Hi, I'd like us to build a camera dolly with an electric lifting column. Rental houses want one that a grip pushes by hand, with the operator riding on a seat, crew standing on a deck, and the camera rising during the take. Figure on 40 a year, and try to keep build cost near €14,000. We have general machining, sheet metal, welding and assembly here. Our usual suppliers do castings, extrusions, forgings, plastics, rubber, upholstery, boards and coatings.

The column has to lift 250 kg centred on the camera mount, or 900 N on the seat with 1,550 N on the mount. The top of the mount should start at 850 mm or lower and travel at least 600 mm, at 150 mm/s fully loaded. It must be quiet enough for dialogue and stay up if the power goes. Supply is 48 V, 360 W continuous. One charge has to last a ten-hour day with 200 full lifts. Ready to shoot, with head and camera, I want 156 kg. The mount is the standard 80 mm spigot, and we also need a 100 mm bowl.

It runs on studio floors and on 38 to 40 mm tube track, 620 and 360 mm gauge, sometimes outdoors in the damp. All wheels should steer together, through a full circle, from any corner. Gross load with people on the deck is 600 kg. Parked on a 3 degree slope it stays put, and so does the rider. On the 620 mm gauge, 50 kg hung a metre from the column mustn't tip it. With the deck on and the seat swung in, keep it within 1.2 by 1.0 m. With deck, seat, steering gear and camera off, it has to pass a 700 mm door.

The designer's answer:

**What the loads come to**

- A 900 N rider can sit 550 mm from the column: 900 × 0.55 = 495 N·m on the guides. With the camera in a bowl turned toward the rider, 1,550 × 0.19 = 295 N·m more makes 790 N·m.
- On a hollow floor two diagonal wheel sets may carry everything: 600 × 9.81 / 2 = 2,943 N each.

**Getting 620 mm of lift out of a low column**

1. **Three-part column.** A two-part column needs about 110 mm of floor space, 600 mm of travel, 100 mm of guide length and 109 mm for turnstile and mount. That is over 900 mm, against 850 allowed. I use a fixed octagonal housing 260 mm across flats, a 170 mm square middle stage and a 114 mm square top stage. Each moving stage travels 310 mm. Rubber buffers on 25 mm posts end the descent with 31 mm left between the middle cap and the housing, which is room for fingers; without the posts only 6 mm would be left.

2. **Ropes for the top stage.** A second screw would need another drive on a moving stage. Instead, two 4 mm ropes run from the base over sheaves on the middle stage to the foot of the top stage, which rises twice as fast. Each carries about 273 × 9.81 / 2 = 1,340 N, a tenth of its 14 kN strength. The sheaves measure 20 rope diameters.

3. **Gas springs share the load.** Lifting 250 kg plus about 23 kg of top stage, turnstile and seat at 150 mm/s takes 273 × 9.81 × 0.15 = 402 W before losses. A motor alone breaks the 360 W limit. The middle stage bears 2 × 273 + 20 = 566 kg, or 5,550 N; I allow 5,700 N with friction. Four 700 N springs carry 2,800 N, leaving 2,900 N.

4. **Motor, flat belt, ball screw.** A 1.0 N·m motor through 2.67:1 and a 5 mm lead at 90% gives 1.0 × 2.667 × 0.9 × 2π / 0.005 = 3,016 N. At 3,000 rpm the top rises 187 mm/s. A toothed belt would not slip, but its teeth make noise. The flat belt sees 2.5 / 0.0126 = 198 N at peak torque; I estimate it grips 270 N dry and 110 N oily, to be tested. Two angular-contact bearings take screw thrust both ways, because the springs push an empty column upward. A spring-applied motor brake holds it without power.

5. **Rollers on hardened rails.** Sliding pads 101 mm apart would see 4.9 kN at each height from the rider alone. At a friction of 0.15 that costs 1.5 kN on the top stage and 2.9 kN at the nut, the whole motor. So 32 ball bearings run on eight ground stainless rails. The worst roller carries 790 / 0.095 / 2 = 4.2 kN, against a static rating of about 4.75 kN. Eccentric studs set each roller onto its rail.

**Two gauges and a narrow door**

6. **Swinging arms.** A fixed 620 mm chassis with its wheels is about 780 mm wide and misses the door. Four arms swing 40 degrees each way and latch at either gauge. The worst wheel load, all on the outer tyre, puts 2,943 × 0.268 = 789 N·m on a pivot. Between lugs 96 mm apart, the 25 mm pin sees 8.2 kN × 55 mm / 1,534 mm³ = 294 MPa, against 600 MPa yield.

7. **Chains for steering.** Tie rods cannot turn a full circle. One central chain and one chain in each arm, all 1:1, turn the sets together and keep their heading when an arm swings. The steering rod plugs into any corner. A plunger frees a set for track.

8. **Wheel sets.** Each has two 200 mm rubber-tyred wheels and two grooved acetal track rollers. A pedal draws a bar past dead centre, pressing a steel shoe 2 mm into each tyre.

**Rider and camera**

9. **Turnstile.** A crossed-roller ring carries the seat and spigot. On 3 degrees, rider and camera on the same side can turn it with 790 × sin 3° = 41 N·m. A cam presses a rubber-lined shoe on a 127 mm drum: 1,200 N × 0.6 × 0.0635 m = 45.7 N·m. The seat has six heights. On the same slope a rider 280 mm from the seat post turns the seat arm with 900 × sin 3° × 0.28 = 13 N·m. Friction alone might let it swing, so a 6 mm pin drops into one of eight holes round the post at each height. At 13 mm from the axis that puts 1.0 kN on the pin, which may also have to carry the rider's 900 N: together √(1.0² + 0.9²) = 1.35 kN, or 48 MPa in shear. A set screw sunk 2 mm into the post keeps that from turning in the bar. The 100 mm bowl hangs 190 mm from the column in a clamped adapter.

10. **Deck.** Four framed segments slide off the steering sockets after two knobs each are undone.

**Power without moving wires**

11. Two hook-on packs hold four 12 V, 9 Ah lead cells: 48 V and 432 Wh. Lithium would be lighter; lead serves the cost aim. Two hundred lifts take 200 × 360 W × 3.3 s = 66 Wh, and ten hours of electronics at 13.5 W another 135 Wh. The board, motor and limit switches stay on the housing, so no cable enters the column. Chassis leads run inside the lower cover. Of the dolly's own wiring only the handset lead moves in use, and it allows one turn of the rod each way.

**Making forty a year**

- Housing and stage tubes: extruded 6061, sawn, milled and drilled. A solid square billet for the housing alone would weigh 86 kg. Constant sections have thick corners for end screws.
- Plates, arms, brackets, carriers, deck frames, turnstile and adapter: milled aluminium, with pocket corners sized for cutters.
- Studs, shafts, pins, pulleys, sheaves, hubs and sockets: turned, with related seats cut in one chucking where possible. The seat post's holes are milled on a dividing head.
- Rails: stainless 420, milled and drilled soft, then hardened and ground.
- Covers, battery cases, scales, deck plates and links: laser-cut; boxes are folded with a bend radius equal to the sheet.
- Lower cover: vacuum-formed ABS with 3 degrees of draft, needing one simple tool.
- Tyres: rubber moulded onto their hubs. Mats: laser-cut rubber. Guards, track rollers and socket caps: machined acetal. Seat: plywood, moulded foam and leather. Drive board: FR4, etched, reflowed and lacquered, with its sockets masked.
- Bought: motor, ball screw, gas springs, ropes, belt, chains, bearings, plungers, cells, switches, connectors, head and camera.

**Order of assembly and service**

1. Join nut, middle floor, screw, bearings and base plate.
2. Add the sheave tower, gas springs and stop posts.
3. Lower in the top tube, anchor its ropes, then fit middle tube and housing. A round and a diamond pin locate the middle tube, and another such pair the housing, without fitting.
4. Set the rollers and close the caps.
5. Fit motor, pulleys, belt, encoder and switches.
6. Hang the arms with wheel sets; close and tension the chains.
7. Fit board, covers, batteries and lower cover.
8. Add turnstile, seat, deck and steering rod.

Rope nuts are reached from below with the lower cover off. Batteries unhook by hand.

**Against the brief**

- Lift 250 kg: met by calculation for a centred load, as the motor's peak gives 2.5 × 3,016 = 7,540 N against 2,900 N. On its rated 3,016 N the 4% margin is thin: weak or cold gas springs use it up, and the motor then runs above its rating for the few seconds of a lift. That, and lifting with a rider far out, is to be tested.
- Mount height and travel: met, 778 to 1,398 mm, 620 mm of travel between the buffers. The limit switches act 3 mm early at each end of both stages, which leaves 620 − 4 × 3 = 608 mm.
- Speed: met by calculation, 187 mm/s.
- 48 V, 360 W continuous: met for the motor, 7.5 A rated. Electronics and motor brake add about 28 W while it lifts, under 4 s at a time; starting peaks reach 19 A. A lift so draws 388 W, but loaded lifts and descents back to back average (388 + 28) / 2 = 208 W.
- Ten-hour day: 201 of 432 Wh by calculation; cell losses to be tested.
- Quiet running: to be tested.
- Holds without power: met by calculation while the belt is sound, missed once it breaks. The load asks 2,900 × 0.9 × 0.005 / 2π / 2.667 = 0.78 N·m of the 4 N·m motor brake, and 0.78 / 0.0126 = 62 N of the belt. There is no brake on the screw, so a broken belt lets a loaded column sink and an empty one rise. The screw needs its own spring-applied brake, of over 5,700 × 0.005 / 2π = 4.5 N·m, that falls in when the belt fails. Its place has to be worked out: it costs floor clearance, and must unbolt to free the rope nuts above it.
- 156 kg: missed. My estimate is 176 kg. Lithium packs would save about 6 kg but cost more; would you accept the rest, and what the other changes named here add?
- Spigot and bowl: met, drawn at 79.95 mm and 100 mm.
- Track: both gauges fit, but sleepers must lie at least 17 mm below a 40 mm tube, or 19 mm below a 38 mm one, to clear the floor wheels. Does your track leave that room? The narrow gauge needs the deck off.
- Steering from any corner: met, with parallel steering only. Whether the handset's lead reaches the far corners is to be tested.
- 600 kg gross: arm pivots met by calculation; the complete dolly is to be load-tested.
- Parking on 3 degrees: missed on track, where the braked floor wheels hang free and the track rollers have no brake, so the dolly must be chocked. On the floor, the wheel and turnstile brakes are to be tested; the seat arm's pin holds by calculation. The wheel sets need a clamp on the tube that holds 600 × 9.81 × sin 3° = 308 N; how it grips tubes of 38 and 40 mm has to be worked out.
- Tipping: met in the wide stance, 50 × 690 = 34,500 against 176 × 310 = 54,600 kg·mm. In the narrow stance a rider swung fully sideways can tip it, so the seat must stay along the track. A turnstile stop, set by hand before the arms go narrow, must bar that swing; its angle has to be worked out with the seat arm swung out.
- Footprint: met, about 1,050 × 900 mm without the camera.
- Door: met, about 570 mm with the turnstile turned lengthwise.
- Damp: missed, as the electronics box is not sealed. It needs seals round its cover, and a way to close the slots in its floor round the leads has to be worked out. The encoder's window opens the box to the column, so the drive board is lacquered. Drains empty the lower cover. Blackened steel can rust, so steel parts without bearing seats are zinc-plated. Those with them stay blackened and are greased, since plating would spoil their close fits; they and the chains can still rust. All this is to be tested.
- €14,000 at 40 a year: not costed. Extrusions, lead cells, a formed cover and one motor serve it. Supplier quotes must settle it.

Two more weak spots remain. The middle cap comes down on the housing unguarded, and the top plate on the middle cap. The 31 and 37 mm left there are room for fingers but not for a fist. The lift runs only while its rocker is held, but that doesn't protect someone else's hand: a guard round both gaps has to be worked out. No switch senses a slack rope, so the seat must be kept clear of batteries and steering wheel when lowering. A switch at each rope's fixed end must stop the descent; room for it beside the belt pulley has to be worked out.

The model that follows doesn't have the screw's brake, the tube clamps, the turnstile's stop, the box's seals, the rope switches, the guards round the gaps or the lithium packs; all but the lithium packs hold up its release.

design.py (build123d, millimetres) builds the pieces and their assembly, and ends with product, the parts list, where each made piece names the folder of its shop programs. Its other words: bodies: what moves as one, the first standing still; joins: how the copies of a body hold; joints: a tree, each at 0 in the pose drawn; stops: copies that meet at the end of a range; loops: pins that close a linkage; couples: gears, screws, belts and cables; followers: pushed along until they touch; rolls: how it runs on the floor; cables: drawn only; order: each copy with the way it comes from, and how far; show: about six seconds of the product at work; along: threaded on before the wire is fixed; carries: the load of its use; yearly: how many are made in a year; spec: the ratings, loads, sizes and flows of such a product; drives: what moves each axis; tools: tool points with their payload. Part 1 of 5:

FILE: design.py
"""Film dolly with an electric telescopic column, four chain-steered wheel sets on swinging arms, a deck, a turnstile and a seat."""

from contextlib import contextmanager
from math import asin, atan2, cos, degrees, dist, hypot, pi, radians, sin, sqrt, tan

from build123d import *


# ---------------------------------------------------------------- sizes

# Chassis
GAUGE, NARROW_GAUGE = 620, 360
PIVOT = 161.9  # arm pivots from both middle planes: 17 chain pitches, so that all five chains close on an even count of links
PIVOT_R = PIVOT * sqrt(2)
ARM = (GAUGE / 2 - PIVOT) * sqrt(2)
SWING = round(45 - degrees(asin((NARROW_GAUGE / 2 - PIVOT) / ARM)), 1)
CORNERS = (-45, 45, 135, 225)
FACES = (0, 90, 180, 270)

# Fixed housing
BASE_Z, BASE_T = 96, 14
HOUSING_Z, HOUSING_TOP = BASE_Z + BASE_T, 583
HOUSING, HOUSING_FLAT = 130, 80  # half across the faces, half a face
HOUSING_CORNER = (HOUSING + HOUSING_FLAT) / sqrt(2)
HOUSING_WALL, CORNER_WALL, HOUSING_CAP_T = 10, 16, 8
HOUSING_BOLT_R, HOUSING_BOLT_SIDE = HOUSING_CORNER - CORNER_WALL / 2, 20
HOUSING_ROLLER_Z = (465, 560)
DOWEL_D, DOWEL_IN = 5, 8  # dowels 5 x 16, half in each piece
DIAMOND_SHANK, DIAMOND_D, DIAMOND_LAND, DIAMOND_W = 5.03, 4.96, 1.2, 3.5  # the second pin of each pair has a diamond head, which lets the holes' distance stray by 0.08

# Stages; heights are those of the retracted column
STROKE, RISE = 310, 275
OVERRUN = 29  # the stroke begins this far above those heights, where the floor meets its buffers
MID, MID_WALL, MID_Z, MID_TOP, MID_BOLT = 85, 10, 132, 593, 75.5
MID_CAP_D, MID_CAP_T = 250, 10  # at its lowest it leaves 31 above the housing's cap, room for fingers; the lift runs only while the rocker is held
MID_ROLLER_Z, MID_PLUG_Y, MID_DOWEL = (470, 571), 68, (79.5, 62)
FLOOR_T, FLOOR_PAD = 14, 8
TOP, TOP_WALL, TOP_Z, TOP_TOP, TOP_BOLT = 57, 9, 135, 611, 49.5
TUBE_CORNER_R = 4
RAIL_W, RAIL_H, RAIL_L, TOP_RAIL_L, RAIL_SEAT, RAIL_PLAY = 14, 15, 480, 492, 2, 0.03  # the play: of a rail in its seat
RAIL_HOLES = (30, 170, 310, 450)
MID_RAIL_Z, TOP_RAIL_Z = 113, 116
ROLLER_SIDE, ROLLER_GAP, STUD_PILOT, STUD_PILOT_L = 27, 2, 12, 4.8
STUD_THROW = 0.5  # each roller's stud is eccentric: a thin spanner turns it until the roller bears on its rail
SCALE_W, SCALE_L, SCALE_T, SCALE_EDGE, SCALE_DROP, TICK = 20, 345, 0.8, 5, 34, 5  # one scale ends lower, under the oil hole

# Lift drive
SCREW_D, LEAD, SCREW_TOP = 20, 5, 540  # even on crushed buffers the sheaves' axle stays clear of the screw
NUT_D, NUT_PILOT, NUT_PCD, NUT_ANGLES = 36, 4, 47, (0, 45, 135, 180, 225, 315)  # DIN 69051 flanged nut
THRUST_Z, BLOCK_D, BLOCK_PCD = 101, 56, 45.5
GAS_X, GAS_Y, GAS_FOOT, GAS_STROKE, GAS_RESERVE = 33, 34, 130, 350, 9  # the reserve lies beyond the upper buffers
POST_Y, POST_D, CARRIER_Z, CARRIER_W, CARRIER_H = 37, 16, 520, 22, 56
POST_L = CARRIER_Z - MID_Z - FLOOR_PAD
SHEAVE_Z, ROPE_R, ROPE_Y, ROPE_D = 562, 40, 16, 4
ROPE_GROOVE_R, SHEAVE_W, SHEAVE_R = 2.15, 9, TOP - TOP_WALL - ROPE_D / 2  # the rim runs half a rope from the top tube, which so keeps a slack rope in its groove
ANCHOR_Z, ANCHOR_H, ANCHOR_W, ANCHOR_HOLES, ANCHOR_BOSS = 148, 28, 13, (6.5, 21.5), (10, 4.8)
ROPE_STUD_L, ROPE_FOOT, ROPE_END, ROPE_NUT_SEAT = 48, 90, ANCHOR_Z - 10, 6
BUFFER_XY, BUFFER_POST_L = 60, 25
BUFFER_H = MID_Z - FLOOR_T + OVERRUN - HOUSING_Z - BUFFER_POST_L
STOP_AT, STOP_EAR, STOP_SEAT = (102, 63), 12.5, 7  # two more posts stand beside the middle stage, and their heads end its rise
STOP_TOP = HOUSING_Z - STOP_SEAT + POST_L
MOTOR_Y, MOTOR_Z, MOTOR_PCD, MOTOR_PILOT, MOTOR_SHAFT = -176, 272, 65, 50, 11
SHELF_T, SHELF_BOLT_X, SHELF_DOWEL_X, SHELF_BOLT_Z, MOTOR_CABLE, TERMINAL_Z = 12, 40, 20, 242, (50, -162), 400
STEADY_Z, STEADY_W = 204, 35  # the drive shaft's upper bearing, and the shelf's arm that holds it
BELT_W, BELT_T, PULLEY_Z, PULLEY_W, PULLEY_SKIRT = 16, 1.2, 80, 18, 3
PULLEY_PROUD, END_WASHER_D, END_WASHER_T = 0.5, 18, 3.5  # a pulley stands proud of its shaft's end, so that the end screw clamps it
RIM_Z = PULLEY_Z - PULLEY_PROUD - PULLEY_SKIRT
SPINDLE_PULLEY_D, MOTOR_PULLEY_D, IDLER_D, IDLER_AT = 66, 24, 26, (14, -100)
IDLER_THROW = 4  # of its eccentric hub: sets the belt's length by 2 each way
IDLER_BOLT = (IDLER_AT[0], IDLER_AT[1] - IDLER_THROW)
GUARD_R, GUARD_H, GUARD_WALL, GUARD_GAP = 53, 15, 8, 4  # it leaves room for a socket on the ropes' nuts
JOURNAL, KEY_W, KEY_L, KEY_IN, KEY_OUT, KEY_END = 12, 4, 12, 2.5, 1.8, 1.5  # DIN 6885 key 4 x 4: its depths in shaft and hub, and from the shaft's end
KEY_TO = JOURNAL / 2 + KEY_OUT
COUPLING_Z, COUPLING_D, COUPLING_L, COUPLING_BORE_L, COUPLING_SCREW_Z = 220, 30, 35, 16, (7, 28)
SLEEVE_Z, SLEEVE_BORE, SLEEVE_D = 215, 33, 38  # the guard round it
DRIVE_D, DRIVE_TOP, MOTOR_END = 16, COUPLING_Z + COUPLING_BORE_L, COUPLING_Z + COUPLING_L - COUPLING_BORE_L
BELT_RATIO = (SPINDLE_PULLEY_D + BELT_T) / (MOTOR_PULLEY_D + BELT_T)
MOTOR_TORQUE, MOTOR_PEAK, MOTOR_RPM, EFFICIENCY = 1.0, 2.5, 3000, 0.9
ENCODER_Z, ENCODER_WHEEL_D, ENCODER_PRELOAD, ENCODER_SCREWS = 512, 50, 0.3, ((53, -15), (53, 15))
ENCODER_Y = MID + RAIL_H - RAIL_SEAT + ENCODER_WHEEL_D / 2 - ENCODER_PRELOAD
SENSOR_LEAD = 3  # the limit switches see the foot of the rear rail this far before the buffers, which give 5 more
SENSOR_Z = (MID_RAIL_Z + OVERRUN + SENSOR_LEAD, MID_RAIL_Z + OVERRUN + STROKE - SENSOR_LEAD)
DUMP_AT, DUMP_BOLTS = (-37, 512), ((-18.5, -17.5), (18.5, 17.5))  # the braking resistor

# Arms and steering
ARM_Z, ARM_H, ARM_W = 256, 72, 80
ARM_TOP = ARM_Z + ARM_H
CHANNEL_W, CHANNEL_H = 64, 22
BRACKET_Z, BRACKET_TOP, BRACKET_W, BRACKET_BACK = 212, 401, 70, 26
LOWER_LUG_TOP, UPPER_LUG_Z, UPPER_LUG_TOP = 234, 330, 372
BRACKET_BOLTS = [(side, z) for z in (258, 386) for side in (-18, 18)]
BRACKET_DOWEL_Z = 300
PIN_D, BUSH_D, BUSH_L, BUSH_FLANGE = 25, 30, 22, 2
LATCH_R, LATCH_D, LATCH_M, LATCH_DEPTH, LATCH_LIFT, LATCH_GROOVE = 40, 12, 20, 14, 12, 2.5
TAIL_R, TAIL_T = 52, 24  # the arm's flange for the latch
CLUTCH_PIN_D, CLUTCH_M, PLUNGER_PLAY = 8, 16, 0.04
CHAIN_PITCH, CHAIN_ROLLER, CHAIN_PLATE, CHAIN_W, TOOTH_W = 9.525, 6.35, 8.2, 13.5, 5.2  # ISO 06B chain; its width is over the pins
ARM_TENSIONER_X = 105
ARM_TEETH, RING_TEETH, ARM_CHAIN_Z, RING_CHAIN_Z = 16, 28, 266, 243
ARM_LINKS, CENTRAL_LINKS = round(2 * ARM / CHAIN_PITCH) + ARM_TEETH, round(8 * PIVOT / CHAIN_PITCH) + RING_TEETH  # each with 0.2 of slack
CHAIN_COVER_T, CHAIN_COVER_HOLES = 1.5, [(x, y) for x in (60, 150) for y in (-36, 36)]
LOOP_Z, LOOP_T, LOOP_BAR, LOOP_REACH, LOOP_BOLTS = 306, 20, 18, 102, (-80, -60)
KINGPIN_Z, KINGPIN_D, KINGPIN_TOP, DRIVE_PIN_Z = 120, 36, 364, 352
DRIVE_PIN_SEAT = 7.98  # press seat of an 8 m6 pin
TOMMY_Z, KINGPIN_BORE, KINGPIN_BORE_L = 203, 22, 77
RING_Z, CLUTCH_Z, CLUTCH_D, CLUTCH_H, CLUTCH_BORE, PLUNGER_Z = 209, 216, 68, 38, 32, 238
UPPER_BEARING_Z = 317
SOCKET_D, SOCKET_BORE, SOCKET_TOP, SOCKET_FLANGE, SOCKET_FLANGE_T, SOCKET_PCD = 44, 35.6, 392, 76, 10, 62
ROD_BUSH_BORE, ROD_BUSH_D, ROD_BUSH_L, ROD_BUSH_Z = 35.06, 39, 10, 341
SOCKET_HOLES, SOCKET_HOLE_Z, CAP_TOP = 12, 378, 407

# Wheel sets
WHEEL_D, TYRE_W, TYRE_X, RIM_D, AXLE_D = 200, 36, 59, 172, 20
AXLE_Z = WHEEL_D / 2
HUB_HOLES, HUB_HOLE_D, HUB_PCD, HUB_WEB, DISH_D = 6, 22, 96, 6, 134
CARRIER_HALF, BOGIE_Z, BOGIE_TOP, CLAMP_Y, CLAMP_Z = 24, 70, 160, 27, 142
PLATE_T, PLATE_BOLTS, SPACER_L = 8, ((-21, -18), (21, -18)), 9
TRACK_ROLLER_D, TRACK_ROLLER_W, TRACK_ROLLER_Y, TRACK_TUBE = 100, 44, 88, 40  # for 38 to 40 mm track tube
PEDAL_AT, PEDAL_T, PEDAL_RISE, PEDAL_TILT, PEDAL_TRAVEL = (-26, 150), 4, 36, 14, 25
PEDAL_HEEL, PEDAL_TIP, PEDAL_TIP_W, PEDAL_EAR_X, PEDAL_EAR_T, PEDAL_WEB = 10, 105, 50, 24.6, 6, 22
# Slots in the pedal draw a cross bar, whose two shoes bite the tyres, and go on 5 degrees past dead centre
CROSS_BAR_D, CROSS_BAR_PLAY, LINK_L, LINK_T, LINK_X = 12, 0.2, 66.5, 4, CARRIER_HALF + PLATE_T + 0.5
TYRE_SHOE_D, TYRE_SHOE_BORE, TYRE_SHOE_L, TYRE_GAP, TYRE_BITE = 14, 6.2, 24, 1, 2

# Lower cover
TUB_Z, TUB_TOP, TUB_R, TUB_WAIST, TUB_WALL, TUB_DRAFT, TUB_SCREW_Z = 72, 236, 62.5, 151, 2.7, 3, 224  # the wall: a 6 mm sheet, as forming thins it
TUB_PANEL, TUB_PANEL_HALF, TUB_NOTCH_W, TUB_NOTCH_Z = 1.5, 190, 16, 230  # the flat fronts stand a little proud of the lobes
DRAIN_D, DRAINS = 8, [(0, MOTOR_Y + 6), *[(i * PIVOT, j * PIVOT) for i in (-1, 1) for j in (-1, 1)]]

# Boxes round the housing
BOX_W, BOX_D, BOX_Z, BOX_TOP, BOX_T, BOX_FLANGE = 126, 94, 255, 586, 1.5, 16
LID_T, LID_CAP, PACK_LIP = 14, 10, 2  # a lid's plug, the cap over it, and what a battery's cap overhangs
BOX_H = BOX_TOP - LID_CAP - BOX_Z
BOX_BOLTS = [(x, z) for x in (-72, 72) for z in (355, 530)]
LID_SCREW_X, LID_SCREW_Y = 52, (18, 70)
PACK_W, PACK_D, PACK_Z, PACK_H, PACK_T, PACK_BACK_T = 150, 96, 269, 318, 2, 3
CASE_H = PACK_H - LID_CAP
STIFFENER_Z, STIFFENER_X, STIFFENER_T = (384, 411, 438, 547), 37, 4
PACK_STUD_Z, KEYHOLE = (330, 520), 16
CELL, CELL_AT = (65, 94, 151), (12, 46)  # 12 V 9 Ah lead block on its end
CELL_PLAY, COLLAR_T, COLLAR_H = 2.2, 3, 6  # a foam strip lines each pocket, and takes up the cell's tolerance
PLUG_AT, RECEPTACLE_Z, RECEPTACLE_BOLTS = (30, 52), 254, (39, 65)
CHARGE_AT, FUSE_AT, STRAP_HOLES = (66, 536), (50, 500), (-35, 35)
TENSIONER_Z, TENSIONER_BOLTS = 247, (-50, -10)
BOARD_W, BOARD_H, BOARD_T, BOARD_Z, STANDOFF = 110, 156, 1.6, 350, 10
BOARD_HOLES = [(x, y) for x in (-49, 49) for y in (-72, 72)]
BREAKER_AT, DISPLAY_AT, HANDSET_SOCKET_AT = (38, 530), (-15, 545), (45, 550)
LAMPS, MODE_SWITCHES, SELECTORS = [(x, 515) for x in (5, -15, -35)], [(38, 485), (13, 485)], [(-13, 485), (-38, 485)]
FLOOR_GLANDS, GLAND_SLOT = ((-24, 52), (0, 52), (24, 52)), 7
CABLE_OFF, BATTERY_RUN, MOTOR_RUN, BRAKE_RUN = 7, 195, 175, 160  # cables round the housing: off its faces, and their heights
# The board's sockets: their middles on the board, and their heights
SOCKETS = {"batteries": (-19, -66, 18), "motor": (20, -66, 18), "brake": (-22, -53, 7), "lower limit": (42, -62, 7), "main switch": (-44, -40, 18),
           "braking resistor": (45, -8, 11), "panel": (12, 70, 9), "handset": (33, 58, 7), "encoder": (-34, 70, 7), "upper limit": (-18, 58, 7)}

# Deck
DECK_FRAME_T, DECK_PLATE_T, MAT_T, DECK_RIM = 25, 3, 2, 12
DECK_INNER, DECK_END, DECK_SIDE, DECK_CORNER, DECK_SEAM = 238, 415, 525, 355, 0.5  # a battery unhooks inside the inner edge
DECK_EAR, DECK_SOCKET, DECK_SOCKET_D, DECK_TIP_SCREW = 268, (449, 67), 20, 9  # along and beside the diagonal
KNOB_AT, SHOE_SCREW, SHOE = (284, 18), 308, (270, 318, 30, 16)
DECK_SCREWS = {"end": [(-150, 244), (150, 244), (-200, 409), (0, 409), (200, 409)], "side": [(-100, 244), (100, 244), (-190, 477), (0, 519), (190, 477)]}
MAT_HALF, MAT_SEAM, TREAD_PITCH, TREAD_W, TREAD_ANGLE = 252, 36, 26, 5, {"end": -45, "side": 60}

# Steering rod and handset
ROD_D, ROD_Z, STEER_D, STEER_Z, STEER_T, STEER_RIM, STEER_ANGLE = 35, 340, 272, 742, 20, 24, -57
HANDSET_Y, HANDSET_L, HANDSET_W, HANDSET_H, HANDSET_LID_T = -68, 170, 50, 56, 3
HANDSET_BOLTS, HANDSET_LID_HOLES = (-50, 50), [(x, z) for x in (-78, 78) for z in (-7, -49)]
HANDSET_PLUG_X, ROCKER_X, KEYS_X = 58, 25, (-63, -48, -33, -18)

# Turnstile, seat and camera mount
TOP_PLATE_D, TOP_PLATE_T, DRUM_D = 158, 18, 127
SLEW_Z, SLEW_H, SLEW_BORE, SLEW_D, SLEW_PCD, SLEW_SEAT = 17, 15, 55, 120, (65, 105), 5.4  # crossed-roller ring RU85
HUB_Z, HUB_H, FORK_L, FORK_BOLT = 19, 23, 165, (100, 45)
BAR_Z, BAR_H, BAR_L, BAR_W, BAR_ANGLE = 17, 38, 293, 70, 5
BAR_TOP = BAR_Z + BAR_H
BRAKE_ANGLE, BRAKE_Z, BRAKE_L, BRAKE_D, BRAKE_PITCH, BRAKE_THREAD, BRAKE_SWING = 233, 27.5, 109, 10, 1, 17, 63.4
# The lever's eccentric presses a rubber-lined shoe on the drum with 1,200 N, which holds 45 N m, and comes to rest on a pin past dead centre
DRUM_SHOE_W, DRUM_SHOE_H, DRUM_SHOE_BACK, DRUM_SHOE_PLAY, DRUM_SHOE_BEVEL, WINDOW_R = 40, 9, 70.7, 0.2, 3, 3.1
LINING, LINING_SQUEEZE = (34, 8, 3), 0.6
LINING_BACK_D = DRUM_D + 2 * (LINING[2] - LINING_SQUEEZE)
CAM_R, CAM_THROW, CAM_SET, CAM_PIN, CAM_BOSS, CAM_THREAD, CAM_STOP_X = 9, 2, 5, 8, (13, 33, 16), 14, 6  # set: degrees past dead centre, with the brake on
CAM_AT = DRUM_SHOE_BACK + CAM_R + CAM_THROW * cos(radians(CAM_SET))
SEAT_POST_X, SPARE_POST_X, SEAT_POST_D, SEAT_POST_L = 270, -252, 28, 167
SEAT_STEPS, SEAT_STEP, SEAT_TURNS, SEAT_PIN_D, SEAT_PIN_M, SEAT_HOLE, SEAT_PIN_LIFT, SEAT_SCREW_IN = 6, 17, 8, 6, 12, 2.5, 5, 2
SEAT_ARM, SEAT_ARM_W, SEAT_ARM_ANGLE, SPIGOT_D, SPIGOT_PCD, SPIGOT_H = 230, 44, -36, 25, 70, 21
SEAT_D, SEAT_H, SEAT_OFFSET, SEAT_ANGLE, SEAT_BOARD_T, SEAT_COVER_T = 305, 86, 50, 213, 15, 1.5
EURO_D, EURO_H, EURO_BASE, EURO_PCD = 80, 54, 12, 40  # Euro mount
ADAPTER_T, ADAPTER_W, BOWL_Y, ADAPTER_CLAMP_Y, LEVEL_Y = 42, 184, -190, 58, -95
BALL_D, BOWL_R, BOWL_D, BOWL_RIM_D, BOWL_RIM_T, BOWL_MOUTH = 100, 62, 120, 148, 6, 56  # 100 mm bowl; its outside is a sphere about the same centre
BOWL_PCD, BOWL_ANGLES, FORK_THREAD_X = 134, (10, 63, 117, 170), 77
TILT_Z, PLATFORM_Z, LENS_Z = 62, 124, 232  # above the bowl's rim
CAMERA_SCREW, CAMERA_PITCH = 3 / 8 * 25.4, 25.4 / 16  # 3/8-16 UNC

# Metric screws: pitch, clearance hole, counterbore, cap head, hexagon key, button head
PITCH = {3: 0.5, 4: 0.7, 5: 0.8, 6: 1, 8: 1.25, 10: 1.5, 12: 1.75}
CLEAR = {3: 3.4, 4: 4.5, 5: 5.5, 6: 6.6, 8: 9, 10: 11}
COUNTERBORE = {4: 8, 5: 9.5, 6: 11, 8: 15, 10: 18}
CAP_HEAD = {3: 5.5, 4: 7, 5: 8.5, 6: 10, 8: 13, 10: 16}
HEX_KEY = {3: 2.5, 4: 3, 5: 4, 6: 5, 8: 6, 10: 8}
BUTTON_HEAD = {3: 5.7, 4: 7.6, 5: 9.5, 6: 10.5, 8: 14}
BEARINGS = {"6001": (12, 28, 8), "6004": (20, 42, 12), "6202": (15, 35, 11), "6203": (17, 40, 12), "7202": (15, 35, 11), "32004": (20, 42, 15), "32005": (25, 47, 15)}
PLUNGER_FLATS, PLUNGER_THREAD = {12: 14, 16: 19, 20: 22}, {12: 7.5, 16: 16, 20: 20}
LEAD_IN = 0.5
SLIT = 6  # of the clamps
TIGHT, SLIP = 0.01, 0.02  # on the diameter: press seats on shafts, sliding seats
SEAT_TIGHT, ACETAL_TIGHT, BUSH_TIGHT = 0.02, 0.06, 0.045  # outer rings in aluminium and in acetal; bronze bushes

# ---------------------------------------------------------------- features

UP, DOWN, EAST, WEST, NORTH, SOUTH = (0, 0, 1), (0, 0, -1), (1, 0, 0), (-1, 0, 0), (0, 1, 0), (0, -1, 0)
FOOT = (Align.CENTER, Align.CENTER, Align.MIN)
CUT, BOTH = Mode.SUBTRACT, (-1, 1)


def turn(angle, x, y=0, z=0):
    """The point (x, y, z), turned about the z axis."""
    a = radians(angle)
    return (x * cos(a) - y * sin(a), x * sin(a) + y * cos(a), z)


def circle_of(pcd, angles, z, about=(0, 0)):
    return [(about[0] + turn(a, pcd / 2)[0], about[1] + turn(a, pcd / 2)[1], z) for a in angles]


def evenly(count, first=0):
    return [first + 360 * k / count for k in range(count)]


def facing(point, way):
    """A place whose z axis points along way."""
    return Plane(point, z_dir=way).location


def back(way):
    return tuple(-v for v in way)


def pegs(points, d, length, way=UP, mode=Mode.ADD):
    with Locations(*[facing(p, way) for p in points]):
        Cylinder(d / 2, length, align=FOOT, mode=mode)


def disc(d, z0, z1, mode=Mode.ADD):
    pegs([(0, 0, z0)], d, z1 - z0, UP, mode)


def brick(x0, x1, y0, y1, z0, z1, r=0, mode=Mode.ADD):
    """A block between these planes, with upright corners of radius r."""
    with BuildSketch(Plane.XY.offset(z0)) as plan:
        with Locations(((x0 + x1) / 2, (y0 + y1) / 2)):
            RectangleRounded(x1 - x0, y1 - y0, r) if r else Rectangle(x1 - x0, y1 - y0)
    extrude(plan.sketch, z1 - z0, mode=mode)


def holes(points, d, depth, way=DOWN):
    pegs(points, d, depth, way, CUT)


def tapped(points, m, depth, way=DOWN):
    """Blind threads; the core hole goes two pitches deeper."""
    holes(points, m, depth, way)
    holes(points, round(m - PITCH[m] + 0.01, 1), depth + 2 * PITCH[m], way)


def countersunk(points, m, through, way=DOWN, d=None):
    holes(points, d or CLEAR[m], through, way)
    with Locations(*[facing(p, way) for p in points]):
        Cone(1.12 * m, m / 2, 0.62 * m, align=FOOT, mode=CUT)


def counterbored(points, m, seat, through, way=DOWN):
    holes(points, CLEAR[m], through, way)
    holes(points, COUNTERBORE[m], seat, way)


def lead_ins(points, d, way=DOWN):
    """Chamfers the mouths of bores."""
    with Locations(*[facing(p, way) for p in points]):
        Cone(d / 2 + LEAD_IN, d / 2, LEAD_IN, align=FOOT, mode=CUT)


def outline(points, plane=Plane.XY):
    """A sketch through points (u, v); a third number rounds that corner."""
    with BuildSketch(plane) as sketch:
        with BuildLine():
            Polyline(*[p[:2] for p in points], close=True)
        make_face()
        for u, v, r in [p for p in points if len(p) > 2]:
            fillet(sketch.vertices().sort_by_distance((u, v, 0))[0], r)
    return sketch.sketch


def slab(points, z0, z1, plane=Plane.XY, mode=Mode.ADD):
    extrude(outline(points, plane.offset(z0)), z1 - z0, dir=plane.z_dir, mode=mode)


def mirrored(half):
    """An outline that is symmetric about u = 0, from its right half."""
    return [*half, *[(-p[0], *p[1:]) for p in reversed(half) if p[0]]]


def octagon(half, flat, r):
    return [(*turn(a, half, side * flat)[:2], r) for a in FACES for side in BOTH]


def turned(*points, mode=Mode.ADD):
    """A body of revolution through points (diameter, z); a third number chamfers that corner."""
    corners = [Vector(p[0] / 2, p[1]) for p in points]
    path = []
    for k, (p, here) in enumerate(zip(points, corners)):
        beside = (corners[k - 1], corners[(k + 1) % len(corners)])
        path += [here + (other - here).normalized() * p[2] for other in beside] if len(p) > 2 else [here]
    revolve(outline([(v.X, v.Y) for v in path], Plane.XZ), Axis.Z, mode=mode)


def ring(bore, d, z0, z1, edge=0.3):
    turned((bore, z0, edge), (d, z0, edge), (d, z1, edge), (bore, z1, edge))


def ring_seat(code, tight=SEAT_TIGHT):
    """Diameter and depth of the bore that a bearing's outer ring is pressed into."""
    return round(BEARINGS[code][1] - tight, 2), BEARINGS[code][2]


def hexagon(flats, z0, z1, mode=Mode.ADD):
    slab([turn(a, flats / sqrt(3))[:2] for a in evenly(6)], z0, z1, mode=mode)


def pitch_radius(teeth):
    return CHAIN_PITCH / 2 / sin(pi / teeth)


def tip_diameter(teeth):
    return round(2 * pitch_radius(teeth) + 4)


def tooth_gaps(teeth, z):
    """Cuts the roller seats of a sprocket whose middle plane is at z."""
    seat, flank = CHAIN_ROLLER / 2 + 0.1, 25
    with BuildSketch(Plane.XY.offset(z - TOOTH_W / 2)) as gaps:
        with BuildLine():
            root = CenterArc((0, 0), seat, 90 + flank, 180 - 2 * flank)
            reach = Vector(turn(flank, 4.5))
            Polyline(root @ 0, root @ 0 + reach, root @ 1 + Vector(reach.X, -reach.Y), root @ 1)
        gap = make_face(mode=Mode.PRIVATE)
        with PolarLocations(pitch_radius(teeth), teeth):
            add(gap)
    extrude(gaps.sketch, TOOTH_W, dir=UP, mode=CUT)


def tangents(wheels):
    """The straight runs of a loop that goes counter-clockwise round wheels (x, y, r); a wheel with a negative r presses on its back."""
    runs = []
    for (x0, y0, r0), (x1, y1, r1) in zip(wheels, [*wheels[1:], wheels[0]]):
        side = degrees(atan2(y1 - y0, x1 - x0) - asin((r1 - r0) / hypot(x1 - x0, y1 - y0))) - 90
        runs.append((Vector(x0, y0) + Vector(turn(side, r0)), Vector(x1, y1) + Vector(turn(side, r1))))
    return runs


def hull(wheels, grow=0, plane=Plane.XY):
    """A sketch of all that lies inside such a loop."""
    runs = tangents([(x, y, r + grow) for x, y, r in wheels])
    with BuildSketch(plane) as sketch:
        with BuildLine():
            for (start, end), (onward, _) in zip(runs, [*runs[1:], runs[0]]):
                Line(start, end)
                TangentArc(end, onward, tangent=end - start)
        make_face()
    return sketch.sketch


def band(wheels, inner, outer, z0, z1):
    plane = Plane.XY.offset(z0)
    extrude(hull(wheels, outer, plane) - hull(wheels, inner, plane), z1 - z0, dir=UP)


# ---------------------------------------------------------------- column


def housing_section():
    with BuildSketch() as section:
        add(outline(octagon(HOUSING, HOUSING_FLAT, 3)))
        inner = HOUSING - HOUSING_WALL
        add(outline(octagon(inner, (HOUSING_CORNER - CORNER_WALL) * sqrt(2) - inner, 4)), mode=CUT)
    return section.sketch


def housing_bolts(z):
    return [turn(a, HOUSING_BOLT_R, side * HOUSING_BOLT_SIDE, z) for a in CORNERS for side in BOTH]


def housing_dowels(z):
    return circle_of(2 * HOUSING_BOLT_R, CORNERS[::2], z)


def shelf_dowels(y, z):
    return [(side * SHELF_DOWEL_X, y, z) for side in BOTH]


def diagonal(x, y, z):
    return [(side * x, side * y, z) for side in BOTH]


def dump_bolts(y):
    return [(DUMP_AT[0] - x, y, DUMP_AT[1] + z) for x, z in DUMP_BOLTS]


def roller_places(face, half, heights):
    return [turn(face, half, side * ROLLER_SIDE, z) for z in heights for side in BOTH]


def housing_threads():
    """The threads through the walls, as (points, way, size, depth); spots are given by their height above the floor."""
    walls = [(a, BRACKET_BOLTS, 10, CORNER_WALL) for a in CORNERS] + [(a, BOX_BOLTS, 5, HOUSING_WALL + 8) for a in (90, 270)]
    walls += [(a, [(0, z) for z in PACK_STUD_Z], 8, HOUSING_WALL) for a in (0, 180)] + [(a, [(y, RECEPTACLE_Z) for y in RECEPTACLE_BOLTS], 5, HOUSING_WALL) for a in (0, 180)]
    walls += [(0, [(y, TENSIONER_Z) for y in TENSIONER_BOLTS], 6, HOUSING_WALL), (270, [(side * SHELF_BOLT_X, SHELF_BOLT_Z) for side in BOTH], 8, HOUSING_WALL)]
    walls += [(90, [(x, BOARD_Z + y) for x, y in BOARD_HOLES] + [(-x, ENCODER_Z + z) for x, z in ENCODER_SCREWS] + [(-x, z) for x, _, z in dump_bolts(0)], 4, HOUSING_WALL), (90, [(0, z) for z in SENSOR_Z], 12, HOUSING_WALL)]
    return [([turn(a, HOUSING if a in FACES else HOUSING_CORNER, side, z - HOUSING_Z) for side, z in spots], turn(a, -1), m, depth) for a, spots, m, depth in walls]


def make_housing():
    """Extruded octagon; z = 0 is its foot."""
    length = HOUSING_TOP - HOUSING_Z
    with BuildPart() as part:
        extrude(housing_section(), length)
        tapped(housing_bolts(0), 8, 18, UP)
        holes(housing_dowels(0), DOWEL_D, DOWEL_IN + 3, UP)
        holes(shelf_dowels(-HOUSING, SHELF_BOLT_Z - HOUSING_Z), DOWEL_D, HOUSING_WALL, NORTH)
        tapped(circle_of(2 * HOUSING_BOLT_R, CORNERS, length), 6, 15)
        for a in FACES:
            countersunk(roller_places(a, HOUSING, [z - HOUSING_Z for z in HOUSING_ROLLER_Z]), 8, HOUSING_WALL, turn(a, -1), STUD_PILOT)
        for a in CORNERS:
            holes([turn(a, HOUSING_CORNER, 0, BRACKET_DOWEL_Z - HOUSING_Z)], 8, CORNER_WALL, turn(a, -1))
        for points, way, m, depth in housing_threads():
            holes(points, m, depth + 6, way)
        window = [(x, ENCODER_Z - HOUSING_Z + z, 6) for x, z in ((-10, -29), (44, -29), (44, 29), (-10, 29))]
        slab(window, -HOUSING, HOUSING_WALL - HOUSING, Plane.XZ, CUT)
    return part.part


def stage_opening(half):
    """The way for a stage with its four rails through a cap."""
    gap, rail = half + 2, half + RAIL_H - RAIL_SEAT + 2
    side = [(gap, -gap, 6), (gap, -9, 1), (rail, -9, 4), (rail, 9, 4), (gap, 9, 1)]
    return [(*turn(a, x, y)[:2], r) for a in FACES for x, y, r in side]


def make_housing_cap():
    with BuildPart() as part:
        slab(octagon(HOUSING, HOUSING_FLAT, 3), 0, HOUSING_CAP_T)
        slab(stage_opening(MID), 0, HOUSING_CAP_T, mode=CUT)
        countersunk(circle_of(2 * HOUSING_BOLT_R, CORNERS, HOUSING_CAP_T), 6, HOUSING_CAP_T)
    return part.part


def four(x, y, z):
    return [(i * x, j * y, z) for i in BOTH for j in BOTH]


def base_ropes(z):
    return [(-side * ROPE_R, side * ROPE_Y, z) for side in BOTH]


def guard_screws(z):
    beside = GUARD_GAP + GUARD_WALL / 2
    return [*[(side * (GUARD_R + GUARD_WALL / 2), 0, z) for side in BOTH], (0, MOTOR_Y - MOTOR_PULLEY_D / 2 - beside, z)]


def make_base_plate():
    """Closes the housing below."""
    tip = MOTOR_Y - 26
    half = [(26, tip, 20), (45, -HOUSING, 20), *octagon(HOUSING, HOUSING_FLAT, 3)[-1:], *octagon(HOUSING, HOUSING_FLAT, 3)[:3]]
    with BuildPart() as part:
        slab(mirrored(half), 0, BASE_T)
        disc(29, 0, BASE_T, CUT)
        disc(BEARINGS["7202"][1], THRUST_Z - BASE_Z, BASE_T, CUT)
        holes([(0, MOTOR_Y, BASE_T)], 23, BASE_T)
        holes([(0, MOTOR_Y, BASE_T)], *ring_seat("6001"))
        lead_ins([(0, 0, BASE_T)], BEARINGS["7202"][1])
        lead_ins([(0, MOTOR_Y, BASE_T)], ring_seat("6001")[0])
        counterbored(housing_bolts(0), 8, 5, BASE_T, UP)
        holes(housing_dowels(BASE_T), DOWEL_D, BASE_T)
        countersunk(circle_of(BLOCK_PCD, evenly(4), 0), 5, BASE_T, UP)
        holes(four(GAS_X, GAS_Y, BASE_T), 8, BASE_T)
        holes(base_ropes(0), CLEAR[8], BASE_T, UP)
        holes(base_ropes(0), 19, ROPE_NUT_SEAT, UP)
        holes(diagonal(*STOP_AT, BASE_T), CLEAR[6], BASE_T)
        holes(diagonal(*STOP_AT, BASE_T), POST_D + 0.1, STOP_SEAT)
        holes([*four(BUFFER_XY, BUFFER_XY, BASE_T), (*IDLER_BOLT, BASE_T)], 6, BASE_T)
        tapped(guard_screws(0), 4, 8, UP)
    return part.part


def tube_section(half, wall, fill):
    """Square extrusion with filled corners for the end screws."""
    with BuildSketch() as section:
        RectangleRounded(2 * half, 2 * half, TUBE_CORNER_R)
        add(outline(octagon(half - wall, half - wall - fill, 3)), mode=CUT)
    return section.sketch


def mid_section():
    return tube_section(MID, MID_WALL, 14)


def top_section():
    return tube_section(TOP, TOP_WALL, 11)


def rail_holes(length):
    """A longer rail is longer at its foot."""
    return [z + length - RAIL_L for z in RAIL_HOLES]


def rail_seats(half, wall, length, first, rail):
    for a in FACES:
        slab([turn(a, x, y)[:2] for x, y in ((half - RAIL_SEAT, -RAIL_W / 2), (half + 1, -RAIL_W / 2), (half + 1, RAIL_W / 2), (half - RAIL_SEAT, RAIL_W / 2))], 0, length, mode=CUT)
        holes([turn(a, half, 0, first + z) for z in rail_holes(rail)], 5, wall, turn(a, -1))


def make_middle_tube():
    length = MID_TOP - MID_Z
    with BuildPart() as part:
        extrude(mid_section(), length)
        rail_seats(MID, MID_WALL, length, MID_RAIL_Z - MID_Z, RAIL_L)
        for a in FACES:
            countersunk(roller_places(a, MID, [z - MID_Z for z in MID_ROLLER_Z]), 8, MID_WALL, turn(a, -1), STUD_PILOT)
        countersunk([(MID, MID_PLUG_Y, MID_ROLLER_Z[1] - MID_Z)], 8, 26, WEST, 8)  # oil hole for the rollers
        tapped(four(MID_BOLT, MID_BOLT, 0), 8, 19, UP)
        holes(diagonal(*MID_DOWEL, 0), DOWEL_D, DOWEL_IN + 3, UP)
        tapped(four(MID_BOLT, MID_BOLT, length), 6, 13)
    return part.part


def make_middle_cap():
    with BuildPart() as part:
        disc(MID_CAP_D, 0, MID_CAP_T)
        fillet(part.edges().filter_by(GeomType.CIRCLE).sort_by(Axis.Z)[-1], 3)
        slab(stage_opening(TOP), 0, MID_CAP_T, mode=CUT)
        countersunk(four(MID_BOLT, MID_BOLT, MID_CAP_T), 6, MID_CAP_T)
    return part.part


def make_middle_floor():
    """Carries the ball nut and the tower."""
    top, notch = FLOOR_T + FLOOR_PAD, TOP - RAIL_SEAT - 3
    side = [(MID, -MID, TUBE_CORNER_R), (MID, -10, 1), (notch, -10, 5.5), (notch, 10, 5.5), (MID, 10, 1)]
    reach, near, far = STOP_AT[0] + STOP_EAR, STOP_AT[1] - STOP_EAR, STOP_AT[1] + STOP_EAR
    ear = [(MID, near, 5.2), (reach, near, STOP_EAR - 0.1), (reach, far, STOP_EAR - 0.1), (MID, far, 5.2)]
    with BuildPart() as part:
        slab([(*turn(a, x, y)[:2], r) for a in FACES for x, y, r in side + (ear if a % 180 == 0 else [])], 0, FLOOR_T)
        slab(mirrored([(10, -46, 4), (31, -12, 8), (31, 12, 8), (10, 46, 4)]), FLOOR_T, top)
        disc(BLOCK_D + 2, 0, 10, CUT)
        disc(SCREW_D + 4, 0, top, CUT)
        disc(NUT_D, top - NUT_PILOT - 0.5, top, CUT)
        lead_ins([(0, 0, top)], NUT_D)
        holes(diagonal(*STOP_AT, FLOOR_T), POST_D + 2, FLOOR_T)
        holes(diagonal(*MID_DOWEL, FLOOR_T), DOWEL_D, FLOOR_T)
        holes(four(GAS_X, GAS_Y, top), 24, top)
        holes(base_ropes(top), 10.5, top)
        holes(circle_of(NUT_PCD, NUT_ANGLES, top), 6, top)
        counterbored([(0, side * POST_Y, 0) for side in BOTH], 6, 7, top, UP)
        counterbored(four(MID_BOLT, MID_BOLT, 0), 8, 8.5, FLOOR_T, UP)
    return part.part


def make_top_tube():
    length = TOP_TOP - TOP_Z
    with BuildPart() as part:
        extrude(top_section(), length)
        rail_seats(TOP, TOP_WALL, length, TOP_RAIL_Z - TOP_Z, TOP_RAIL_L)
        for a in (0, 180):
            countersunk([turn(a, TOP, ROPE_Y, ANCHOR_Z - TOP_Z + z) for z in ANCHOR_HOLES], 6, TOP_WALL, turn(a, -1), ANCHOR_BOSS[0])
        tapped(four(TOP_BOLT, TOP_BOLT, length), 6, 17)
    return part.part


def guide_rail(length):
    """x across, z along; it stands on y = 0."""
    with BuildPart() as part:
        brick((RAIL_PLAY - RAIL_W) / 2, (RAIL_W - RAIL_PLAY) / 2, 0, RAIL_H, 0, length)
        counterbored([(0, RAIL_H, z) for z in rail_holes(length)], 5, 6, RAIL_H, SOUTH)
    return part.part


def make_guide_rail():
    return guide_rail(RAIL_L)


def make_long_guide_rail():
    return guide_rail(TOP_RAIL_L)


def stud_reach(inner_face, guided):
    """From a tube's inner face to the roller that runs beside the next tube."""
    return inner_face - guided - ROLLER_GAP - BEARINGS["6203"][2]


def roller_stud(reach):
    """The origin is on the roller's axis; pilot and thread lie beside it, toward +x."""
    bore, _, width = BEARINGS["6203"]
    collar, flats, long = (30, 27, 8) if reach > 10 else (24, 21, reach)
    shoulder = [(collar, 0), (collar, reach - 3, 2), (24, reach - 3)] if reach > 10 else [(collar, 0)]
    foot = [(STUD_THROW, 0, -STUD_PILOT_L)]
    with BuildPart() as part:
        turned((0, 0), *shoulder, (24, reach, 0.3), (bore + TIGHT, reach), (bore + TIGHT, reach + width, 0.5), (0, reach + width))
        for side in BOTH:
            brick(*sorted((side * flats / 2, side * collar)), -collar, collar, 0, long, mode=CUT)
        pegs(foot, STUD_PILOT - 2 * SLIP, STUD_PILOT_L)
        chamfer(part.edges().sort_by(Axis.Z)[0], 0.3)
        if reach > 10:
            tapped(foot, 8, 18, UP)
        else:
            holes(foot, 8, STUD_PILOT_L + reach + width, UP)
    return part.part


def make_long_roller_stud():
    return roller_stud(stud_reach(HOUSING - HOUSING_WALL, MID))


def make_short_roller_stud():
    return roller_stud(stud_reach(MID - MID_WALL, TOP))


def scale_ticks():
    """Height and length of each tick: one for each centimetre of lift, a long one for every fifth."""
    return [(y, 14 if k % 5 == 0 else 7) for k, y in enumerate(range(TICK, SCALE_L, TICK))]


def make_height_scale():
    with BuildPart() as part:
        brick(-SCALE_W / 2, SCALE_W / 2, 0, SCALE_L, 0, SCALE_T)
        with BuildSketch(Plane.XY.offset(SCALE_T)):
            for y, length in scale_ticks():
                with Locations((SCALE_W / 2 - 2 - length / 2, y)):
                    Rectangle(length, 0.3)
        extrude(amount=-0.3, mode=CUT)
    return part.part


# ---------------------------------------------------------------- lift drive


def make_bearing_block():
    d, width = ring_seat("7202")
    seat = THRUST_Z + 2 * width - HOUSING_Z
    with BuildPart() as part:
        turned((d, 0, 0.5), (BLOCK_D, 0, 0.5), (BLOCK_D, seat + 3.5, 0.5), (29, seat + 3.5, 0.3), (29, seat), (d, seat))
        holes(circle_of(BLOCK_PCD, evenly(4), 0), 5, seat + 3.5, UP)
    return part.part


def keyway(z0, z1, bore=JOURNAL):
    brick(0, bore / 2 + KEY_OUT, -KEY_W / 2, KEY_W / 2, z0, z1, mode=CUT)


def belt_pulley(d, hub, top):
    """Crowned for the flat belt; the hub abuts what sits above it on the shaft, and the end washer lies in its skirt."""
    low, high, recess = -PULLEY_SKIRT, PULLEY_W - PULLEY_SKIRT, END_WASHER_D + 0.5
    with BuildPart() as part:
        turned((JOURNAL, 0, 0.5), (recess, 0), (recess, low), (d - 0.6, low), (d, low + 5), (d, high - 5), (d - 0.6, high), (hub, high), (hub, top, 0.3), (JOURNAL, top, 0.5))
        keyway(0, top)
    return part.part


def make_spindle_pulley():
    return belt_pulley(SPINDLE_PULLEY_D, 22, BASE_Z - 0.5 - PULLEY_Z + PULLEY_PROUD)


def make_motor_pulley():
    return belt_pulley(MOTOR_PULLEY_D, 20, BASE_Z + 4 - PULLEY_Z + PULLEY_PROUD)


def make_belt_guard():
    """A fence round belt and pulleys, between the base plate and the floor of the lower cover."""
    wheels = [(0, 0, GUARD_R - GUARD_GAP), (0, MOTOR_Y, MOTOR_PULLEY_D / 2), (*IDLER_BOLT, IDLER_D / 2 + IDLER_THROW)]
    with BuildPart() as part:
        band(wheels, GUARD_GAP, GUARD_GAP + GUARD_WALL, 0, GUARD_H)
        holes(guard_screws(0), CLEAR[4], GUARD_H, UP)
    return part.part


def key_seat(start=KEY_END, d=JOURNAL):
    seat = [(y, start + z, KEY_W / 2 - 0.01) for y, z in ((-KEY_W / 2, 0), (KEY_W / 2, 0), (KEY_W / 2, KEY_L), (-KEY_W / 2, KEY_L))]
    slab(seat, d / 2 - KEY_IN, d, Plane.YZ, CUT)


def make_drive_shaft():
    """Runs in two bearings, and is keyed to the pulley below and to the motor's coupling above."""
    lower, upper, top, width = HOUSING_Z - PULLEY_Z, STEADY_Z - PULLEY_Z, DRIVE_TOP - PULLEY_Z, BEARINGS["6001"][2]
    journal, seat = JOURNAL - SLIP, JOURNAL + TIGHT
    with BuildPart() as part:
        turned((0, 0), (journal, 0, 0.5), (journal, lower - width - 1), (seat, lower - width), (seat, lower), (DRIVE_D, lower, 0.3),
               (DRIVE_D, upper, 0.3), (seat, upper), (seat, upper + width), (journal, upper + width + 1), (journal, top, 0.5), (0, top))
        key_seat()
        key_seat(top - KEY_END - KEY_L)
        tapped([(0, 0, 0)], 5, 13, UP)
    return part.part


def make_motor_shelf():
    """On the front face; the origin is on the motor's axis, at its flange. The motor's pilot and the shaft's upper bearing are in line."""
    wall, half, arm, foot = -HOUSING - MOTOR_Y, BOX_W / 2 - BOX_T - 1, STEADY_W / 2, STEADY_Z - 2 - MOTOR_Z
    bolts = SHELF_BOLT_Z - MOTOR_Z
    with BuildPart() as part:
        brick(-half, half, wall - BOX_D + 3, wall, -SHELF_T, 0, 3)
        brick(-half + 8, half - 8, wall - SHELF_T, wall, bolts - 12, -SHELF_T)
        brick(-arm, arm, wall - SHELF_T, wall, foot, -SHELF_T)
        slab(mirrored([(arm, -arm, arm - 0.1), (arm, wall)]), foot, foot + SHELF_T)
        disc(24, foot, foot + SHELF_T, CUT)
        for d, top, depth in ((MOTOR_PILOT, 0, SHELF_T), (BEARINGS["6001"][1], foot + SHELF_T, SHELF_T - 1.7)):  # the bearing floats over its lip
            disc(d, top - depth, top, CUT)
            lead_ins([(0, 0, top)], d)
        holes(circle_of(MOTOR_PCD, evenly(4, 45), 0), CLEAR[6], SHELF_T)
        holes([(MOTOR_CABLE[0], MOTOR_CABLE[1] - MOTOR_Y, 0)], 15, SHELF_T)
        holes([(side * SHELF_BOLT_X, wall, bolts) for side in BOTH], CLEAR[8], SHELF_T, SOUTH)
        holes(shelf_dowels(wall, bolts), DOWEL_D, SHELF_T, SOUTH)
    return part.part


def make_coupling_guard():
    """Hangs in the shelf's bore under the motor, with two holes for the key; z = 0 is its foot."""
    top, collar = MOTOR_Z - 3 - SLEEVE_Z, MOTOR_PILOT + ACETAL_TIGHT
    with BuildPart() as part:
        turned((SLEEVE_BORE, 0), (SLEEVE_D, 0, 0.5), (SLEEVE_D, top - 8), (collar, top - 8, 0.5), (collar, top, 0.3), (SLEEVE_BORE, top, 0.5))
        holes([(0, 0, COUPLING_Z + z - SLEEVE_Z) for z in COUPLING_SCREW_Z], 6, SLEEVE_D, SOUTH)
    return part.part


def make_tower_post():
    with BuildPart() as part:
        turned((0, 0), (POST_D, 0, 0.5), (POST_D, POST_L, 0.5), (0, POST_L))
        tapped([(0, 0, 0)], 6, 13, UP)
        tapped([(0, 0, POST_L)], 8, 17)
    return part.part


def make_sheave_carrier():
    """Stands on one post and two gas springs; the origin is between the springs."""
    with BuildPart() as part:
        with BuildSketch():
            SlotCenterToCenter(2 * GAS_X, CARRIER_W)
        extrude(amount=CARRIER_H)
        tapped([(-GAS_X, 0, 0), (GAS_X, 0, 0), (0, POST_Y - GAS_Y, 0)], 8, 16, UP)
        holes([(0, CARRIER_W / 2, SHEAVE_Z - CARRIER_Z)], BEARINGS["6202"][0], CARRIER_W, SOUTH)
        holes([(0, 0, CARRIER_H)], 5, 9)
    return part.part


def make_sheave_axle():
    d, collar, end = BEARINGS["6202"][0], ROPE_Y - BEARINGS["6202"][2] / 2, GAS_Y + CARRIER_W / 2 - 1
    half = [(20, collar, 0.3), (d + TIGHT, collar), (d + TIGHT, collar + 11), (d - SLIP, collar + 11.5), (d - SLIP, end, 0.5), (0, end)]
    with BuildPart() as part:
        turned(*[(p[0], -p[1], *p[2:]) for p in reversed(half)], *half)
    return part.part


def make_rope_sheave():
    """Twenty ropes across, with a round groove whose flanks open by 10 degrees."""
    d, width = ring_seat("6202")
    half, rim, flare = width / 2, SHEAVE_W / 2, 10
    with BuildPart() as part:
        turned((d, -half, 0.5), (44, -half), (44, -rim), (2 * SHEAVE_R, -rim, 0.3), (2 * SHEAVE_R, rim, 0.3), (44, rim), (44, half + 1), (30, half + 1), (30, half), (d, half))
        with BuildSketch(Plane.XZ):
            with BuildLine():
                seat = CenterArc((ROPE_R - ROPE_D / 2 + ROPE_GROOVE_R, 0), ROPE_GROOVE_R, 90 + flare, 180 - 2 * flare)
                Polyline(seat @ 0, seat @ 0 + Vector(turn(flare, 9)), seat @ 1 + Vector(turn(-flare, 9)), seat @ 1)
            make_face()
        revolve(axis=Axis.Z, mode=CUT)
    return part.part


def make_rope_anchor():
    """Inside the foot of the top tube, where two bosses carry the rope's pull into the wall; the origin is on the rope."""
    wall, (boss_d, boss_l) = TOP - TOP_WALL - ROPE_R, ANCHOR_BOSS
    with BuildPart() as part:
        brick(-7, wall, -ANCHOR_W / 2, ANCHOR_W / 2, 0, ANCHOR_H)
        pegs([(wall, 0, z) for z in ANCHOR_HOLES], boss_d - 2 * SLIP, boss_l, EAST)
        chamfer(part.edges().group_by(Axis.X)[-1], 0.3)
        disc(8, 0, ANCHOR_H, CUT)
        disc(8.5, ANCHOR_H / 2, ANCHOR_H, CUT)
        holes([(wall + boss_l, 0, z) for z in ANCHOR_HOLES], 6, wall + boss_l, WEST)
    return part.part


# ---------------------------------------------------------------- arms and steering


def tub_stay(side):
    """Where a stay of the lower cover leaves the bracket, and its way: square to the drafted wall."""
    way = Vector(turn(45 * side, cos(radians(TUB_DRAFT)), 0, -sin(radians(TUB_DRAFT))))
    return Vector(0, 0, TUB_SCREW_Z) + way * (BRACKET_W / 2), way

def make_pivot_bracket():
    """The origin is on the pivot, at the bracket's foot; the housing lies toward -x."""
    wall, half, height = HOUSING_CORNER - PIVOT_R, BRACKET_W / 2, BRACKET_TOP - BRACKET_Z
    lug_top = UPPER_LUG_TOP - BRACKET_Z
    with BuildPart() as part:
        brick(wall, 0, -half, half, 0, height)
        disc(BRACKET_W, 0, height)
        front = wall + BRACKET_BACK
        jaw = [(front, LOWER_LUG_TOP - BRACKET_Z, 3), (half + 5, LOWER_LUG_TOP - BRACKET_Z), (half + 5, UPPER_LUG_Z - BRACKET_Z), (front, UPPER_LUG_Z - BRACKET_Z, 3)]
        slab([p[:2] for p in jaw], -half, half, Plane.XZ, CUT)
        brick(front, half, -half, half, lug_top, height, mode=CUT)
        disc(PIN_D, 0, lug_top, CUT)
        lead_ins([(0, 0, lug_top)], PIN_D)
        holes([(-LATCH_R, 0, lug_top)], LATCH_M, 22)
        holes([(-LATCH_R, 0, lug_top)], LATCH_M - 1.5, 25)
        holes([(-LATCH_R, 0, lug_top)], LATCH_D, UPPER_LUG_TOP - UPPER_LUG_Z)  # backs the latch pin right down to the arm
        counterbored([(front, y, z - BRACKET_Z) for y, z in BRACKET_BOLTS], 10, 11, BRACKET_BACK, WEST)
        holes([(front, 0, BRACKET_DOWEL_Z - BRACKET_Z)], 8, BRACKET_BACK, WEST)
        for side in BOTH:
            start, way = tub_stay(side)
            tapped([start + way - Vector(0, 0, BRACKET_Z)], 5, 12, -way)
    return part.part


def make_pivot_pin():
    """Its tapered end draws arm and sprocket into line."""
    length = UPPER_LUG_TOP - BRACKET_Z - 0.3
    with BuildPart() as part:
        turned((0, -length), (PIN_D - 4, -length), (PIN_D - 0.03, 6 - length), (PIN_D - 0.03, 0), (32, 0, 0.5), (32, 16, 2), (0, 16))
        tapped([(0, 0, -length)], 8, 19, UP)
    return part.part


def make_double_sprocket():
    """Runs on the pivot pin: the large wheel takes the central chain, the small one the arm's.."""
    foot = LOWER_LUG_TOP + BUSH_FLANGE
    top = ARM_Z + CHANNEL_H - BUSH_FLANGE - 0.3 - foot
    wheels = [(RING_TEETH, RING_CHAIN_Z - foot), (ARM_TEETH, ARM_CHAIN_Z - foot)]
    rims = [p for teeth, z in wheels for p in ((39, z - TOOTH_W / 2), (tip_diameter(teeth), z - TOOTH_W / 2, 0.8), (tip_diameter(teeth), z + TOOTH_W / 2, 0.8), (39, z + TOOTH_W / 2))]
    with BuildPart() as part:
        turned((BUSH_D, 0, 0.5), (39, 0, 0.5), *rims, (39, top, 0.5), (PIN_D + 1, top, 0.3), (PIN_D + 1, BUSH_L + 1), (BUSH_D, BUSH_L + 1))
        for teeth, z in wheels:
            tooth_gaps(teeth, z)
    return part.part


def knob_holes(z):
    return [(KNOB_AT[0] - PIVOT_R, side * KNOB_AT[1], z) for side in BOTH]


def make_wheel_arm():
    """From the pivot at the origin to the kingpin along +x; the chain runs in the channel below."""
    with BuildPart() as part:
        with BuildSketch():
            with Locations((ARM / 2, 0)):
                SlotCenterToCenter(ARM, ARM_W)
        extrude(amount=ARM_H)
        with BuildSketch(Plane.XY.offset(ARM_H - TAIL_T)) as tail:
            Circle(TAIL_R)
            Rectangle(ARM / 2, ARM_W, align=(Align.MIN, Align.CENTER))
            fillet([v for v in tail.vertices() if 0 < v.X < TAIL_R], 20)
        extrude(amount=TAIL_T)
        with BuildSketch():
            with Locations((ARM / 2, 0)):
                SlotCenterToCenter(ARM, CHANNEL_W)
        extrude(amount=CHANNEL_H, mode=CUT)
        brick(30, ARM - 38, -26, 26, 0, ARM_H - 24, 10.5, CUT)
        brick(76, ARM - 38, -26, 26, 0, ARM_H - 8, 10.5, CUT)
        disc(BUSH_D, 0, ARM_H, CUT)
        holes([(ARM, 0, ARM_H)], 38, ARM_H)
        holes([(ARM, 0, CHANNEL_H)], *ring_seat("32005"), UP)
        holes([(ARM, 0, ARM_H)], ring_seat("32004")[0], ARM_TOP - UPPER_BEARING_Z)
        for z, way, code in ((CHANNEL_H, UP, "32005"), (ARM_H, DOWN, "32004")):
            lead_ins([(0, 0, z)], BUSH_D, way)
            lead_ins([(ARM, 0, z)], ring_seat(code)[0], way)
        holes([(ARM_TENSIONER_X, -ARM_W / 2, ARM_CHAIN_Z - ARM_Z)], 8, (ARM_W - CHANNEL_W) / 2, NORTH)
        with BuildSketch(Plane.XY.offset(ARM_H)):  # the lifted latch still rides in this groove, whose ends stop the arm
            SlotArc(Edge.make_circle(LATCH_R, start_angle=180 - SWING, end_angle=180 + SWING), LATCH_D + 0.15)
        extrude(amount=-LATCH_GROOVE, mode=CUT)
        holes(circle_of(2 * LATCH_R, (180 - SWING, 180, 180 + SWING), ARM_H), LATCH_D, LATCH_DEPTH + 2)
        tapped(circle_of(SOCKET_PCD, evenly(4, 45), ARM_H, (ARM, 0)), 5, 13)
        tapped(knob_holes(ARM_H), 8, 18)
        tapped([(x, y, 0) for x, y in CHAIN_COVER_HOLES], 4, 9, UP)
        for side in BOTH:
            holes([(ARM + x, side * ARM_W / 2, LOOP_Z - ARM_Z) for x in LOOP_BOLTS], 6, 15, (0, -side, 0))
    return part.part


def make_chain_cover():
    with BuildPart() as part:
        brick(30, ARM - 20, -ARM_W / 2, ARM_W / 2, 0, CHAIN_COVER_T, 3)
        holes([(0, 0, 0)], tip_diameter(RING_TEETH) + 4, CHAIN_COVER_T, UP)
        holes([(ARM, 0, 0)], CLUTCH_D + 4, CHAIN_COVER_T, UP)
        holes([(x, y, 0) for x, y in CHAIN_COVER_HOLES], CLEAR[4], CHAIN_COVER_T, UP)
    return part.part


def make_carrying_loop():
    """Goes round the arm's nose, with the origin on the kingpin; turned over, it serves the other hand."""
    side, tail, far, bar = ARM_W / 2 + 0.05, LOOP_BOLTS[0] - 15, LOOP_REACH, LOOP_BAR
    outer = [(tail, -side - bar, 7), (36, -side - bar, 58), (far, 8, 60), (far, far, 66), (-40, far, 35), (-40, side + bar, 7), (tail, side + bar, 7)]
    inner = [(tail, side, 7), (bar - 40, side, 7), (bar - 40, far - bar, 17), (far - bar, far - bar, 48), (far - bar, 15.5, 42), (28.5, -side, 40), (tail, -side, 7)]
    with BuildPart() as part:
        slab(outer + inner, -LOOP_T / 2, LOOP_T / 2)
        fillet(part.edges().group_by(Axis.Z)[0] + part.edges().group_by(Axis.Z)[-1], 4)
        for s in BOTH:
            counterbored([(x, s * (side + bar), 0) for x in LOOP_BOLTS], 6, 6.5, bar, (0, -s, 0))
    return part.part


def make_kingpin():
    """The origin is at its foot, in the wheel carrier. The locknut sets its two tapered bearings free of play."""
    step, lower = RING_Z - KINGPIN_Z, ARM_Z + CHANNEL_H - KINGPIN_Z
    upper, top = UPPER_BEARING_Z - KINGPIN_Z, KINGPIN_TOP - KINGPIN_Z
    with BuildPart() as part:
        turned((0, KINGPIN_BORE_L), (KINGPIN_BORE, KINGPIN_BORE_L), (KINGPIN_BORE, 0, 0.5), (KINGPIN_D - 0.03, 0, 1), (KINGPIN_D - 0.03, step, 0.3), (CLUTCH_BORE - 0.06, step), (CLUTCH_BORE - 0.06, lower, 0.5),
               (25 + TIGHT, lower), (25 + TIGHT, lower + 15), (24, lower + 17), (24, upper - 1, 0.3), (20, upper - 1), (20, upper + 24, 1), (17, upper + 24), (17, top, 1), (0, top))
        holes([(0, -CLUTCH_BORE / 2, PLUNGER_Z - KINGPIN_Z)], CLUTCH_PIN_D, 10, NORTH)
        holes([(0, -KINGPIN_D / 2, TOMMY_Z - KINGPIN_Z)], 6, 9, NORTH)  # for a tommy bar, to line up the wheel set
        holes([(-10, 0, DRIVE_PIN_Z - KINGPIN_Z)], DRIVE_PIN_SEAT, 20, EAST)
    return part.part


def make_clutch_ring():
    with BuildPart() as part:
        ring(CLUTCH_BORE, CLUTCH_D, 0, CLUTCH_Z - RING_Z, 0.5)
    return part.part
